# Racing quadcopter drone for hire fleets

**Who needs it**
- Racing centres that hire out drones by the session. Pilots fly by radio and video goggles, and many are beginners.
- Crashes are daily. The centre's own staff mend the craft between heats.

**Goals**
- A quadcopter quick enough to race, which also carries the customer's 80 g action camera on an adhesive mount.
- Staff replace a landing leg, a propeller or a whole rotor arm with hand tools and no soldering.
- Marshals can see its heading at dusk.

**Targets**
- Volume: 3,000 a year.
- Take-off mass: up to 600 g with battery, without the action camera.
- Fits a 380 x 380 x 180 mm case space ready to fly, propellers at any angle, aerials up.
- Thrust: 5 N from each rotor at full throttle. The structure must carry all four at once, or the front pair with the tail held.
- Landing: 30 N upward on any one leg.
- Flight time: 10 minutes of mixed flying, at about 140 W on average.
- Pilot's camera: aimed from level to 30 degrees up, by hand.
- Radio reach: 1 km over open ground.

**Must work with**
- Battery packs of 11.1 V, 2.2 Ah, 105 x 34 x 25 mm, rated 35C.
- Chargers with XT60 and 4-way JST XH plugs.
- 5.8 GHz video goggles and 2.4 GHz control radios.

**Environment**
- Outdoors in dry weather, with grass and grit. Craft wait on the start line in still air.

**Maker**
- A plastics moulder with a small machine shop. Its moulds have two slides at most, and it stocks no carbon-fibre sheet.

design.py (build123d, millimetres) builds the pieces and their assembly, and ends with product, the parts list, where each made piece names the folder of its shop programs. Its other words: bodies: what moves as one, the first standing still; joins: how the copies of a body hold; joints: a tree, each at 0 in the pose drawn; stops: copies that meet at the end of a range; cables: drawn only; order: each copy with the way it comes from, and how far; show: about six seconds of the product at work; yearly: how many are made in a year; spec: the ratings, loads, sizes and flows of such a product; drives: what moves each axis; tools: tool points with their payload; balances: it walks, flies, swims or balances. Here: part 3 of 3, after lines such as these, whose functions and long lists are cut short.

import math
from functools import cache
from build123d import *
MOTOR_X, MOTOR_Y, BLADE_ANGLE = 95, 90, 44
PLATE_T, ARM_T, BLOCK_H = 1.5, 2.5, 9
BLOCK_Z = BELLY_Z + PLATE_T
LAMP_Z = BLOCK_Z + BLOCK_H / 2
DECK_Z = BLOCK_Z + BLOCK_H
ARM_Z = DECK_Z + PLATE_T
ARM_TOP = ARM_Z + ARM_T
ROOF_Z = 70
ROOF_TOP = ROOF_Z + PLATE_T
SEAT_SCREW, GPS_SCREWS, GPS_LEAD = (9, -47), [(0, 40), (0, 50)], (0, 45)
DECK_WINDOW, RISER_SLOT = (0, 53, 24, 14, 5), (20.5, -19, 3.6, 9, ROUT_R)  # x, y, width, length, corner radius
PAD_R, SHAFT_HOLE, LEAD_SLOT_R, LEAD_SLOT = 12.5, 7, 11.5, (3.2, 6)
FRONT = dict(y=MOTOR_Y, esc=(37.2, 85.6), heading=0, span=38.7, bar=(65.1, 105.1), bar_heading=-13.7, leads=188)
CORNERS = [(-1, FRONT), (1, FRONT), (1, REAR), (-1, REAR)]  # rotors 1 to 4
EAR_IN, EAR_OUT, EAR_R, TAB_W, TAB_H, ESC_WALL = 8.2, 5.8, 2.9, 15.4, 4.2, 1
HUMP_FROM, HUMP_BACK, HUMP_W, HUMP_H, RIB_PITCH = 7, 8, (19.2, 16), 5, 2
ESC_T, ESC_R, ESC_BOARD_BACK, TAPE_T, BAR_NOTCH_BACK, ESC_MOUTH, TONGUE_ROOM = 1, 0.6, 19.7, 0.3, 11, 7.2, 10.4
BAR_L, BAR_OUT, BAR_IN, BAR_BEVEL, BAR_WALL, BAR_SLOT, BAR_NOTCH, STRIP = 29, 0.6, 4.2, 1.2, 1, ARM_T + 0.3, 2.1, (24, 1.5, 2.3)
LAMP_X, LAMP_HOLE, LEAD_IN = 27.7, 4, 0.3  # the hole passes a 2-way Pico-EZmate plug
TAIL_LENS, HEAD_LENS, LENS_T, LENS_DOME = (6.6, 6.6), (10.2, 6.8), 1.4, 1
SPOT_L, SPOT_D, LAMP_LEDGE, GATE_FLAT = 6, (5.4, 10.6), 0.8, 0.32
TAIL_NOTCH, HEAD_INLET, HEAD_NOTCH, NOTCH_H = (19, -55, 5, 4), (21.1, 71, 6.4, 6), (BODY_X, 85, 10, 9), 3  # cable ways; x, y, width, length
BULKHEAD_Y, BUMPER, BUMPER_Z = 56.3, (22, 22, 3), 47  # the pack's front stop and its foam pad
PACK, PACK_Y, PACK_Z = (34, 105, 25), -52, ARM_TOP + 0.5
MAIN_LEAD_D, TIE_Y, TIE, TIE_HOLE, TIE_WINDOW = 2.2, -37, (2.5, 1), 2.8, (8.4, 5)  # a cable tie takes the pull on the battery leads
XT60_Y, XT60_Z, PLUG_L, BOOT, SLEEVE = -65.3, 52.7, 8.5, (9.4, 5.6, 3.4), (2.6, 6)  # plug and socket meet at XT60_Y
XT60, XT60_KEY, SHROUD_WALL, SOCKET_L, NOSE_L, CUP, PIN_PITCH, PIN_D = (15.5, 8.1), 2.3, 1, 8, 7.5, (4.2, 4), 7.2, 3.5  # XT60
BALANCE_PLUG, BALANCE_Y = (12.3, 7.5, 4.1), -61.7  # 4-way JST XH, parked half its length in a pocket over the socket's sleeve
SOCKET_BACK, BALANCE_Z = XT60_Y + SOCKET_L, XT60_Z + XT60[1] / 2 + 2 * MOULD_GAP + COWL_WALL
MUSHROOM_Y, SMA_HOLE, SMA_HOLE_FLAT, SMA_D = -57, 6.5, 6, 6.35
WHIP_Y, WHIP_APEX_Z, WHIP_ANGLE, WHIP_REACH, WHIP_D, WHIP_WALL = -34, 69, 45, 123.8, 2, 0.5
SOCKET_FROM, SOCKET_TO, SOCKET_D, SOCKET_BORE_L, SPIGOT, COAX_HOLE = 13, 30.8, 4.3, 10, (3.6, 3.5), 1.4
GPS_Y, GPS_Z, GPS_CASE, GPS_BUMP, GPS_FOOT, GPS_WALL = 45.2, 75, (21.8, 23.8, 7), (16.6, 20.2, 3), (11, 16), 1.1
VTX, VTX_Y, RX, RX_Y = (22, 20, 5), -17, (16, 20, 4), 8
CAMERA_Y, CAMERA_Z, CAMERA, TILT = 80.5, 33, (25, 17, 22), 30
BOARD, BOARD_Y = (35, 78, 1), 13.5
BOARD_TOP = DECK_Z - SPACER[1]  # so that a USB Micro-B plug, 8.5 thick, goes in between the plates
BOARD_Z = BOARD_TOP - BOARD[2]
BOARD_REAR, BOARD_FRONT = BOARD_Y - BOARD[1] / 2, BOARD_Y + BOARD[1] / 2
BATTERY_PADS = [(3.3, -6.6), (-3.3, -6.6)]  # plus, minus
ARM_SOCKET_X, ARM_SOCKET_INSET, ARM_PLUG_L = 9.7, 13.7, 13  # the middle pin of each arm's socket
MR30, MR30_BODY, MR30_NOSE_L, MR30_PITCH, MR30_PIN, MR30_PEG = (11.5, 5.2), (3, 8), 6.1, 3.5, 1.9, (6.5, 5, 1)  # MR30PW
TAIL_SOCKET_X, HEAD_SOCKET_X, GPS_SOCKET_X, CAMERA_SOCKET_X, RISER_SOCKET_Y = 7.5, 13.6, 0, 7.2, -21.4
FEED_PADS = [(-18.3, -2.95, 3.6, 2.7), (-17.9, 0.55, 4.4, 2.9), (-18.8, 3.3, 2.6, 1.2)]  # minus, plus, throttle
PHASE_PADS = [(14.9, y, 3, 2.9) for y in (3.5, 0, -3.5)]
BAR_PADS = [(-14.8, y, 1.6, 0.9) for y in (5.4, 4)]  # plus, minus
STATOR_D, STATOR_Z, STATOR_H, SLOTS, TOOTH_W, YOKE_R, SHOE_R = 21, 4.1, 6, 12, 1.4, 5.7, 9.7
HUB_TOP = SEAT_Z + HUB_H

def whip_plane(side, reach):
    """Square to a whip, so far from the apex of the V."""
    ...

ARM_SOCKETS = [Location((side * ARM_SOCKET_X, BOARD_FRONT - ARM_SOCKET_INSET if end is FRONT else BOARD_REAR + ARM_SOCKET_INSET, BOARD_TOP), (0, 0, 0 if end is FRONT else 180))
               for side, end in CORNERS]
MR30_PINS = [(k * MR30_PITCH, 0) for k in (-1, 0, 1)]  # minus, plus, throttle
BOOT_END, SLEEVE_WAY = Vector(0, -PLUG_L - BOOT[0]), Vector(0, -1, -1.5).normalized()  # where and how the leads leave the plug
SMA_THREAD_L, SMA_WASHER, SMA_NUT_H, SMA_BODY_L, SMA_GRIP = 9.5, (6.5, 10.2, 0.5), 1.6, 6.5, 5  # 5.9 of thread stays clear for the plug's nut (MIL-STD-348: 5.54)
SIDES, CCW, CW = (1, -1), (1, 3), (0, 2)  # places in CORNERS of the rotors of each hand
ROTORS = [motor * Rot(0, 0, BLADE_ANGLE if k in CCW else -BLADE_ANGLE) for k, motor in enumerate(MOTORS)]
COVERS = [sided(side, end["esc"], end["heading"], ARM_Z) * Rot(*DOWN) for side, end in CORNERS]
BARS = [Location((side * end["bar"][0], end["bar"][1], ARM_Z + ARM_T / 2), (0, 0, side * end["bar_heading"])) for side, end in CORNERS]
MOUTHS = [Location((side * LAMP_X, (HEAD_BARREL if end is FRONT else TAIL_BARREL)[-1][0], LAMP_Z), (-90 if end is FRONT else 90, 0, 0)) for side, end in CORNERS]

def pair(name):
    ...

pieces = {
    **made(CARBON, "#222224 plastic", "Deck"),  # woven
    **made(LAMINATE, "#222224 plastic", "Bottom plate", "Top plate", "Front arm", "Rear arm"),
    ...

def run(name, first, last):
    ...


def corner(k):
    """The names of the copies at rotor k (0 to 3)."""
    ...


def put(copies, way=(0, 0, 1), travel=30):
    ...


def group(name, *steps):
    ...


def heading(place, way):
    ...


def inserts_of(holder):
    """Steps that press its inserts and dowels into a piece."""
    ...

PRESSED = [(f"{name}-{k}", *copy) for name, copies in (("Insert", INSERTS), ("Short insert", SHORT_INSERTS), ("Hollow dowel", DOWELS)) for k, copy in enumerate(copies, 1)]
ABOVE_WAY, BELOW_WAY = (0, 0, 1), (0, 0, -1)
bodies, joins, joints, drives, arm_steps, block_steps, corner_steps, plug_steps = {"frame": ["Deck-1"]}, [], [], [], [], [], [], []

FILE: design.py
for k, (side, end) in enumerate(CORNERS):
    c = corner(k)
    n, rotor, outward, ahead = c["n"], f"rotor {k + 1}", heading(BARS[k], (0, 1, 0)), heading(MOUTHS[k], (0, 0, 1))
    bodies[rotor] = [f"Bell cap-{n}", f"Rotor ring-{n}", f"Shaft clip-{n}", f"Shim-{n}", c["shaft"], c["nut"], c["propeller"], *c["magnets"], *c["inners"]]
    joints.append({"name": rotor, "type": "hinge", "on": "frame", "moves": rotor, "at": [side * MOTOR_X, end["y"], ARM_TOP + STATOR_Z], "axis": [0, 0, 1 if k in CCW else -1]})
    # Rated at the driver's lasting 14 A, peak at 18 A for the moments of a run-up; the speed is 23,000 rpm without a propeller
    drives.append({"joint": rotor, "by": [f"Stator core-{n}", f"Rotor ring-{n}"], "rated": 0.063, "peak": 0.08, "speed": 23000 * 6})
    # The oiled shaft slides into the inner rings; its collar holds it above them, the shim and the clip below. The shim is picked for 0.02 to 0.1 of end play.
    # The cover's inserts are set with heat
    # A comb spaces the magnets while their adhesive sets; each bell is then balanced with putty, and each propeller by scraping
    # Stator, ring and magnets take a 200 C adhesive. Thermal tape, LED strip and foot pad are self-adhesive
    joins += [[c["shaft"], f"Bell cap-{n}", "press"], [f"Rotor ring-{n}", f"Bell cap-{n}", "glue"], *([m, f"Rotor ring-{n}", "glue"] for m in c["magnets"]),
              *([ring, f"Motor base-{n}", "press"] for ring in c["outers"]), [f"Shaft clip-{n}", c["shaft"], "snap"],
              [f"Stator core-{n}", f"Motor base-{n}", "glue"], [f"Thermal tape-{n}", c["arm"], "glue"], [f"Motor driver board-{n}", f"Thermal tape-{n}", "glue"],
              [f"LED strip-{n}", c["arm"], "glue"], [f"Light bar-{n}", c["arm"], "glue"], *([name, c["cover"], "press"] for name in c["inserts"]),
              [f"LED spot-{n}", c["block"], "glue"], [c["lens"], c["block"], "glue"], [f"Foot pad-{n}", f"Leg-{n}", "glue"],
              [f"Arm socket-{n}", "Main board-1", "solder"], [f"Arm plug-{n}", f"Arm socket-{n}", "press"], [f"Board spacer-{n}", "Main board-1", "solder"]]
    arm_steps += [
        group(f"bell {n}", {"put": [f"Bell cap-{n}"]}, put(c["shaft"], BELOW_WAY), put(f"Rotor ring-{n}", BELOW_WAY), put(c["magnets"], BELOW_WAY)),
        group(f"motor {n}", {"put": [f"Motor base-{n}"]}, put([c["outers"][0], c["inners"][0]], BELOW_WAY), put([c["outers"][1], c["inners"][1]]), put([f"Stator core-{n}", f"Stator winding-{n}"]),
              put(f"@bell {n}"), put(f"Shim-{n}", BELOW_WAY), put(f"Shaft clip-{n}", heading(ROTORS[k], (-1, 0, 0)), 12)),
        group(f"cover {n}", {"put": [c["cover"]]}, put(c["inserts"])),
        group(f"arm {n}", {"put": [c["arm"]]}, put(f"@motor {n}"), put(run("Motor screw with thread lock", 4 * k + 1, 4 * n), BELOW_WAY), put(f"LED strip-{n}", outward), put(f"Light bar-{n}", outward),
              put(f"Thermal tape-{n}", BELOW_WAY), put(f"Motor driver board-{n}", BELOW_WAY), put(f"@cover {n}", BELOW_WAY), put(run("Cover screw with thread lock", 4 * k + 1, 4 * n)))]
    block_steps += [group(f"block {n}", {"put": [c["block"]]}, *inserts_of(c["block"]), put(f"LED spot-{n}", ahead), put(c["lens"], ahead)),
                    group(f"leg {n}", {"put": [f"Leg-{n}"]}, put(f"Foot pad-{n}", BELOW_WAY))]
    twin = SIDES.index(side) + 1
    corner_steps += [put(f"@block {n}", BELOW_WAY), put(f"@arm {n}")] + ([put(f"Arm screw with thread lock-{twin}")] if end is FRONT else [
        put("@right frame" if side > 0 else "@left frame", ABOVE_WAY, 50), put(f"Flange screw with thread lock-{twin}"),
        put([f"Arm screw with thread lock-{twin + 2}", f"Skirt screw with thread lock-{twin}"], BELOW_WAY)])
    plug_steps.append({"put": [f"Arm plug-{n}"], "path": [[0, math.copysign(MR30_NOSE_L + 1, end["y"]), 0], [0, 0, -30]]})
# The side screws turn with the camera; tightening them draws the cheeks harder onto the rubber washers.
bodies["camera"] = ["Camera-1", *pair("Camera screw with thread lock"), *pair("Camera washer")]
joints.append({"name": "camera tilt", "type": "hinge", "on": "frame", "moves": "camera", "at": [0, CAMERA_Y, CAMERA_Z], "axis": [1, 0, 0], "range": [0, TILT], "holds_by": ["Camera washer-1", "Camera cradle-1"]})
# Inserts are set with heat; radios, foam pads and board cradle are taped; the strap closes by its hooks and the plugs grip by their sprung pins
joins += [*([name, owner, "press"] for name, _, owner in PRESSED), ["Bumper-1", "Nose hood-1", "glue"], ["Board cradle-1", "Bottom plate-1", "glue"], ["Balance plug-1", "Tail cowl-1", "press"],
          *([f"Whip socket-{k}", "Antenna seat-1", "glue"] for k in (1, 2)), *([f"Whip tube-{k}", f"Whip socket-{k}", "glue"] for k in (1, 2)),
          *([damper, plate, "snap"] for damper in run("Damper", 1, 4) for plate in ("Camera cradle-1", "Bottom plate-1")),
          ["Antenna base-1", "Cloverleaf antenna-1", "glue"], ["Antenna band-1", "Antenna base-1", "glue"], ["Antenna cap-1", "Antenna band-1", "glue"],
          ["GPS module-1", "GPS base-1", "glue"], ["GPS cover-1", "GPS base-1", "glue"], ["Video transmitter-1", "Top plate-1", "glue"], ["Radio receiver-1", "Top plate-1", "glue"],
          ["Battery pad-1", "Deck-1", "glue"], ["Tail cowl-1", "Battery-1", "glue"], ["Battery socket-1", "Tail cowl-1", "glue"], ["Battery plug-1", "Battery socket-1", "press"],
          ["Battery strap-1", "Battery-1", "tie"], ["Battery strap-1", "Deck-1", "tie"], ["Cable tie-1", "Deck-1", "tie"]]
# Each arm is wired on the bench, plug and all, and a front arm's lead is laid in its block's open notches. The strap is threaded before the board goes in
order = [
    *arm_steps, *block_steps,
    *(group(name, {"put": [copy]}, *inserts_of(copy)) for name, copy in (("right frame", "Right frame-1"), ("left frame", "Left frame-1"), ("seat", "Antenna seat-1"))),
    group("hood", {"put": ["Nose hood-1"]}, *inserts_of("Nose hood-1"), put("Bumper-1", (0, -1, 0))),
    group("gps", {"put": ["GPS base-1"]}, *inserts_of("GPS base-1"), put("GPS module-1"), put("GPS cover-1")),
    group("roof", {"put": ["Top plate-1"]}, put("@seat", BELOW_WAY), put(run("Roof screw with thread lock", 1, 2)), put("SMA socket-1", BELOW_WAY), put("SMA lock washer-1"), put("SMA nut-1"),
          put(["Video transmitter-1", "Radio receiver-1"], BELOW_WAY), put("@hood", ABOVE_WAY, 50), put("@gps"), put(run("Roof screw with thread lock", 5, 6), BELOW_WAY, 50)),
    group("board", {"put": ["Main board-1"]}, put(run("Board spacer", 1, 4)), put(run("Arm socket", 1, 4))),
    group("camera", {"put": ["Camera cradle-1"]}, put(pair("Camera washer")), put("Camera-1", (0, 1, 0)), put("Camera screw with thread lock-1", (1, 0, 0)), put("Camera screw with thread lock-2", (-1, 0, 0))),
    group("belly", {"put": ["Bottom plate-1"]}, put("@camera", (0, 1, 0), 60), put(run("Damper", 1, 4), BELOW_WAY), put("Board cradle-1")),
    group("mushroom", {"put": ["Cloverleaf antenna-1"]}, put("Antenna base-1", BELOW_WAY), put("Antenna band-1"), put("Antenna cap-1")),
    group("pack", {"put": ["Tail cowl-1"]}, put("Battery socket-1", (0, -1, 0)), put("Battery-1", (0, 1, 0)), {"put": ["Balance plug-1"], "path": [[0, BALANCE_PLUG[1] / 2 + 0.3, 0], [0, 0, 20]]}),
    {"put": ["Deck-1"]}, put("@board", BELOW_WAY), put(run("Board screw with thread lock", 1, 4)), {"put": ["Cable tie-1"], "in_place": "threaded"}, put("Battery pad-1"),
    *corner_steps, *plug_steps,
    put("@roof", ABOVE_WAY, 60), put("Roof screw with thread lock-3", (1, 0, 0)), put("Roof screw with thread lock-4", (-1, 0, 0)),
    *(put(f"@leg {n}", BELOW_WAY) for n in (1, 2, 3, 4)),
    put("@belly", BELOW_WAY, 50), put(run("Frame bolt with thread lock", 1, 8), BELOW_WAY),
    *(put(f"{name}-{k + 1}", tuple(whip_plane(side, 0).z_dir)) for name in ("Whip socket", "Whip tube") for k, side in enumerate(SIDES)), put("@mushroom"),
    put("@pack", (0, -1, 0), 140), {"put": ["Battery strap-1"], "in_place": "threaded"}, put("Battery plug-1", (0, -1, 0)),
    put([corner(k)["propeller"] for k in range(4)]), put([corner(k)["nut"] for k in range(4)])]

# ---------------------------------------------------------------- cables
# Rails. 11.1 V, 7 A in a hover, 57 A lasting and 73 A at the drives' peak: battery, XT60 plug (the only isolation; the radio disarms),
#   14 AWG pair, main board planes with 400 uF of polymer capacitors. One resettable 0.5 A fuse feeds the lamps, another the camera and the video transmitter through an LC filter.
#   5 V, 2 A: step-down converter on the main board. 3.3 V, 0.6 A: its linear regulator, for processor, gyro and barometer.
# Motors 1 to 4, 13 A each at full throttle (16,400 rpm, 5 N of thrust): motor driver board under the arm, three phase leads; a 20 AWG pair and a throttle wire on a keyed MR30 plug.
#   Each driver reads its current on a shunt, and holds it to 18 A, and to 14 A after two seconds; it cuts a stalled motor. Its transistors have at most 3 milliohms each when hot.
#   They have no brakes or encoders: the drivers read the rotor's position from the back-EMF on the phase leads.
# Light bars, 11.1 V 20 mA: a pair from the arm's driver board, behind a resettable 50 mA fuse. Head and tail lamps, 11.1 V 40 mA each: lamp switch on the main board, a pair and a plug each.
# Camera, 11.1 V 70 mA: three-core lead with a slack loop. Video transmitter, 11.1 V 140 mA: four wires, and RG178 to the SMA socket.
# Radio receiver, 5 V 60 mA: three wires, and a coaxial aerial up each whip. GPS module, 5 V 50 mA: four-core lead.
# Single wires have thin fluoropolymer insulation. Leads wear braided sleeves where they can rub on the carbon deck, and the capacitors wear shrink sleeves.
# The sleeves, the wires' bared ends and the keyed Pico-EZmate plugs under the main board are left out
PLUS, MINUS, SIGNAL, BEND = "#7a2010 plastic", "#161616 plastic", "#b4641e plastic", 3.3
PLUG_Z, SOCKET_Z, ESC_FACE = BOARD_TOP + MR30[1] / 2, BOARD_Z - 0.8, TAPE_T + ESC_T
RISE_Y, CHANNEL_Y = 68, BULKHEAD_Y + 2  # the ways up behind the camera cradle and in the hood's bulkhead
LEAD_LOOP = (4.5, -83.5, 34)  # the battery leads' loop under the plug
LEAD_SLACK = [(11.5, -60.5, 27.5), (-16, -60.5, 27.5)]  # an S between the plates, clear of the deck's edge, which pays out as the battery plug is pulled


def lead(d, finish, *corners, ends_on="frame"):
    """A cable along straight runs between the corners, each rounded to BEND diameters."""
    corners = [Vector(corner) for corner in corners]
    ways = [(b - a).normalized() for a, b in zip(corners, corners[1:])]
    marks = [(corners[0], ways[0])]
    for corner, before, after in zip(corners[1:], ways, ways[1:]):
        reach = BEND * d * math.tan(math.radians(before.get_angle(after)) / 2)
        marks += [(corner - before * reach, before), (corner + after * reach, after)]
    through = [["frame", [round(v, 2) for v in point], [round(v, 3) for v in way]] for point, way in [*marks, (corners[-1], ways[-1])]]
    through[-1][0] = ends_on
    return {"d": d, "finish": finish, "through": through}


def within(place, *points):
    return [(place * Pos(*point)).position for point in points]


def handed(side, *points):
    return [(side * x, y, z) for x, y, z in points]


def beside(corners, lanes):
    """The corners of a way, each moved to its right in plan by its lane."""
    corners = [Vector(corner) for corner in corners]
    rights = [(b - a).cross(Vector(0, 0, 1)).normalized() for a, b in zip(corners, corners[1:])]
    return [corner + (p + q) * lane / (1 + p.dot(q)) for corner, lane, p, q in zip(corners, lanes, [rights[0], *rights], [*rights, rights[-1]])]


def battery_leads():
    """Plus and minus side by side, from the battery plug, through the slack and the cable tie, to the main board."""
    way = [LEAD_LOOP, *LEAD_SLACK, (0, TIE_Y - 4.5, tied), (0, TIE_Y + 5, tied)]
    for lane, finish, pad in zip((MAIN_LEAD_D / 2, -MAIN_LEAD_D / 2), (PLUS, SIGNAL), BATTERY_PADS):
        loop = within(Pos(lane, 0), sleeve_end, sleeve_end + SLEEVE_WAY * 4.9, LEAD_LOOP)
        yield lead(MAIN_LEAD_D, finish, *loop, *beside(way, [lane] * len(way))[1:], (lane, pad[1] - 9, PLUG_Z + 1), (*pad, BOARD_TOP + 1))

def feed_leads(k):
    """Minus, plus and throttle side by side, from the arm's plug to its driver board, with slack to pull the plug."""
    side, end = CORNERS[k]
    middle, laid = end["span"] - ESC_BOARD_BACK, ESC_FACE + 0.75
    (_, plug_y, _), = within(ARM_SOCKETS[k], (0, MR30_BODY[1] + ARM_PLUG_L, 0))
    if end is FRONT:
        x, z = HEAD_INLET[0] + 1.2, DECK_Z - 1.2
        way = handed(side, (ARM_SOCKET_X, plug_y, PLUG_Z), (ARM_SOCKET_X, plug_y + 5.3, PLUG_Z), (x, 67, z - 0.4), (x, end["esc"][1], z))
    else:
        way = handed(side, (ARM_SOCKET_X, plug_y, PLUG_Z), (ARM_SOCKET_X, -40.5, PLUG_Z), (22.8, -40.5, PLUG_Z)) + within(COVERS[k], (-14.5, 0, laid + 1.5))
    way += within(COVERS[k], (-EAR_R, 0, laid), (middle + FEED_PADS[0][0] + 1, 0, laid))
    for (pin, _), bundle, pad, d, finish in zip(MR30_PINS, (-1.25, 0.35, 1.6), (-2.4, 0.4, 3.05), (1.5, 1.5, 0.8), (MINUS, PLUS, SIGNAL)):
        corners = beside(way, (pin, bundle, bundle, bundle, pad, pad))
        corners[1] = Vector(corners[0].X, corners[1].Y, PLUG_Z)
        corners[-1] += Vector(0, 0, 0.75 - d / 2)
        yield lead(d, finish, *corners)


def phase_leads(k):
    """From the driver board's pads, up through the arm's slot, to the winding."""
    side, end = CORNERS[k]
    slot = Location((side * MOTOR_X, end["y"]), end["leads"] if side > 0 else 180 - end["leads"])
    pads, aside = end["span"] - ESC_BOARD_BACK + PHASE_PADS[0][0], math.copysign(0.9, within(COVERS[k].inverse() * slot, (LEAD_SLOT_R, 0, 0))[0].Y)
    for lane, finish in zip((-1.3, 0, 1.3), (PLUS, SIGNAL, MINUS)):
        yield lead(1.2, finish, *within(COVERS[k], *((x, 2 * lane, ESC_FACE + 0.6) for x in (pads - 1, end["span"] + 1))),
                   *within(slot, (LEAD_SLOT_R + 1.8, lane - aside, ARM_Z - 1.9), (SHOE_R - 0.6, lane - aside, ARM_TOP + STATOR_Z - 1.1)))


def bar_leads(k):
    """From the driver board, over its parts and out of the cover's side, to the LED strip."""
    span, over = CORNERS[k][1]["span"], HUMP_H - ESC_WALL - 0.6
    middle, outward = span - ESC_BOARD_BACK, math.copysign(1, within(COVERS[k].inverse(), BARS[k].position)[0].Y)
    along = math.copysign(1, (within(BARS[k], (1, 0, 0))[0] - BARS[k].position).dot(within(COVERS[k], (1, 0, 0))[0] - COVERS[k].position))
    for (x, y, *_), lane, finish in zip(BAR_PADS, (0.4, -0.4), (PLUS, MINUS)):
        x, notch = middle + x, span - BAR_NOTCH_BACK - outward * lane
        yield lead(0.7, finish, *within(COVERS[k], (x, y, ESC_FACE + 0.35), (x + 2.4, y, 2.5), (x + 6, y, over), (notch, 3 * outward + lane, over), (notch, outward * HUMP_W[1] / 2, over)),
                   *within(BARS[k], *((-along * outward * lane, y, z) for y, z in ((0.6 - BAR_IN, -ARM_T / 2 - 0.9), (0.6 - BAR_NOTCH, -STRIP[2] / 2)))))


def lamp_leads(k):
    """From the lamp's socket, through the lower notch of the block, to the back of the LED spot."""
    side, end = CORNERS[k]
    low, back = BLOCK_Z + 2.1, within(MOUTHS[k], (0, 0, -LENS_T - SPOT_L - 0.1))[0].Y
    if end is FRONT:
        way = [(HEAD_SOCKET_X, BOARD_FRONT - 0.6, SOCKET_Z), (HEAD_SOCKET_X, 57, SOCKET_Z + 0.3), (HEAD_INLET[0] + 1, 68, low), (HEAD_INLET[0] + 1, 84, low), (LAMP_X, 93, LAMP_Z), (LAMP_X, back, LAMP_Z)]
    else:
        way = [(TAIL_SOCKET_X, BOARD_REAR + 0.6, SOCKET_Z), (TAIL_SOCKET_X, TAIL_NOTCH[1], low), (TAIL_NOTCH[0] + 3, TAIL_NOTCH[1], low), (LAMP_X - 1, TAIL_NOTCH[1], LAMP_Z - 0.5), (LAMP_X - 0.7, back, LAMP_Z)]
    for lane, finish in zip((-0.4, 0.4), (PLUS, MINUS)):  # pins 1 and 2
        yield lead(0.7, finish, *beside(handed(side, *way), [lane] * len(way)))


def riser_leads(side, finishes, *onward):
    """Single wires from a socket at the board's side, up inside the fin, to a radio under the top plate."""
    for k, finish in enumerate(finishes):
        lane = 0.8 * (k - (len(finishes) - 1) / 2)
        y = RISER_SOCKET_Y + lane
        yield lead(0.7, finish, *handed(side, (BOARD[0] / 2 - 0.6, y, SOCKET_Z), (RISER_SLOT[0], y, SOCKET_Z), (RISER_SLOT[0], y, roof), *((x - lane * turns, y0 + lane, z) for x, y0, z, turns in onward)))


roof, sleeve_end = ROOF_Z - 3.3, Vector(0, XT60_Y, XT60_Z) + BOOT_END + SLEEVE_WAY * SLEEVE[1]
tied, cups, balance_z = DECK_Z - MAIN_LEAD_D / 2, SOCKET_BACK + CUP[1] - 1.4, BALANCE_Z + BALANCE_PLUG[2] / 2
cables = [
    *battery_leads(),
    *(lead(MAIN_LEAD_D, finish, *handed(side, (PIN_PITCH / 2, PACK_Y, PACK_Z + 5), (PIN_PITCH / 2, cups, PACK_Z + 8), (PIN_PITCH / 2, cups, XT60_Z - CUP[0] / 2))) for side, finish in zip(SIDES, (PLUS, MINUS))),
    lead(0.8, MINUS, (0, BALANCE_Y + BALANCE_PLUG[1] / 2, balance_z), (0, PACK_Y - 2.6, balance_z), (11.5, PACK_Y - 2.6, balance_z), (11.5, PACK_Y - 2.6, XT60_Z + 2), (11.5, PACK_Y, XT60_Z + 1)),  # flat, four cores
    *(cable for k in range(4) for leads in (feed_leads, phase_leads, bar_leads, lamp_leads) for cable in leads(k)),
    lead(1.2, MINUS, (CAMERA_SOCKET_X, BOARD_FRONT - 0.6, SOCKET_Z), (CAMERA_SOCKET_X, 55, SOCKET_Z), (3, RISE_Y, SOCKET_Z), (3, RISE_Y, 54), (-6, 75, 54), (-6, 75, CAMERA_Z + CAMERA[2] / 2), ends_on="camera"),
    lead(1.4, MINUS, (GPS_SOCKET_X, BOARD_FRONT - 0.6, SOCKET_Z), (GPS_SOCKET_X, CHANNEL_Y, SOCKET_Z), (GPS_SOCKET_X, CHANNEL_Y, 63.5), (*GPS_LEAD, 63.5), (*GPS_LEAD, GPS_Z + GPS_WALL)),
    *riser_leads(-1, (PLUS, MINUS, SIGNAL, SIGNAL), (VTX[0] / 2, RISER_SOCKET_Y, roof, 0)),
    *riser_leads(1, (SIGNAL, MINUS, PLUS), (13, RISER_SOCKET_Y, roof, -1), (13, RX_Y, roof + 0.6, -1), (RX[0] / 2, RX_Y, roof + 0.6, 0)),  # pins 3, 2 and 1
    lead(1.8, "#a8743c plastic", (0, VTX_Y - VTX[1] / 2, ROOF_Z - 3.9), (0, MUSHROOM_Y + 2.2, ROOF_Z - SMA_BODY_L + 1.6)),
    *(lead(0.8, MINUS, (-side * 5, RX_Y - 5, ROOF_Z - RX[2]), (-side * 6, RX_Y - 11, 63.2), (-side * 10.5, WHIP_Y + side, 63.2), whip_plane(side, -8.2).origin + Vector(0, side),
           *(whip_plane(side, reach).origin for reach in (SOCKET_FROM - SPIGOT[1] - 2, WHIP_REACH - 2))) for side in SIDES)]


def spin(turns, **more):
    return {**{f"rotor {k + 1}": 360 * t for k, t in enumerate(turns)}, **more}


product = {
    "name": "Racing quadcopter drone",
    "yearly": 3000,
    "pieces": pieces, "bodies": bodies, "joins": joins, "joints": joints, "drives": drives, "order": order, "cables": cables,
    "stops": [{"joint": "camera tilt", "at": angle, "between": ["Camera-1", "Camera cradle-1"]} for angle in (0, TILT)],
    "tools": [{"on": "Top plate-1", "at": [0, 0, ROOF_TOP], "payload_kg": 0.08}],  # an action camera on an adhesive mount
    "balances": True,
    "show": [{"light": True, "seconds": 0.5}, {"move": {"camera tilt": 25}, "seconds": 1}, {"move": spin((2, 2, 2, 2)), "seconds": 1.2},
             {"move": spin((9, 9, 9, 9)), "seconds": 1.5, "steady": True}, {"move": spin((17, 14, 17, 14), **{"camera tilt": 0}), "seconds": 1.8, "steady": True}],
    "spec": {"grams": 555, "volts": 11.1, "watts": 140, "run_hours": 0.17, "use": "outdoor",  # take-off mass with the pack; power and time in mixed flight (a hover takes 80 W)
             "loads": [{"on": corner(k)["propeller"], "newtons": 5, "way": [0, 0, 1], "at": [side * MOTOR_X, end["y"], ARM_TOP + HUB_TOP]} for k, (side, end) in enumerate(CORNERS)]},
}
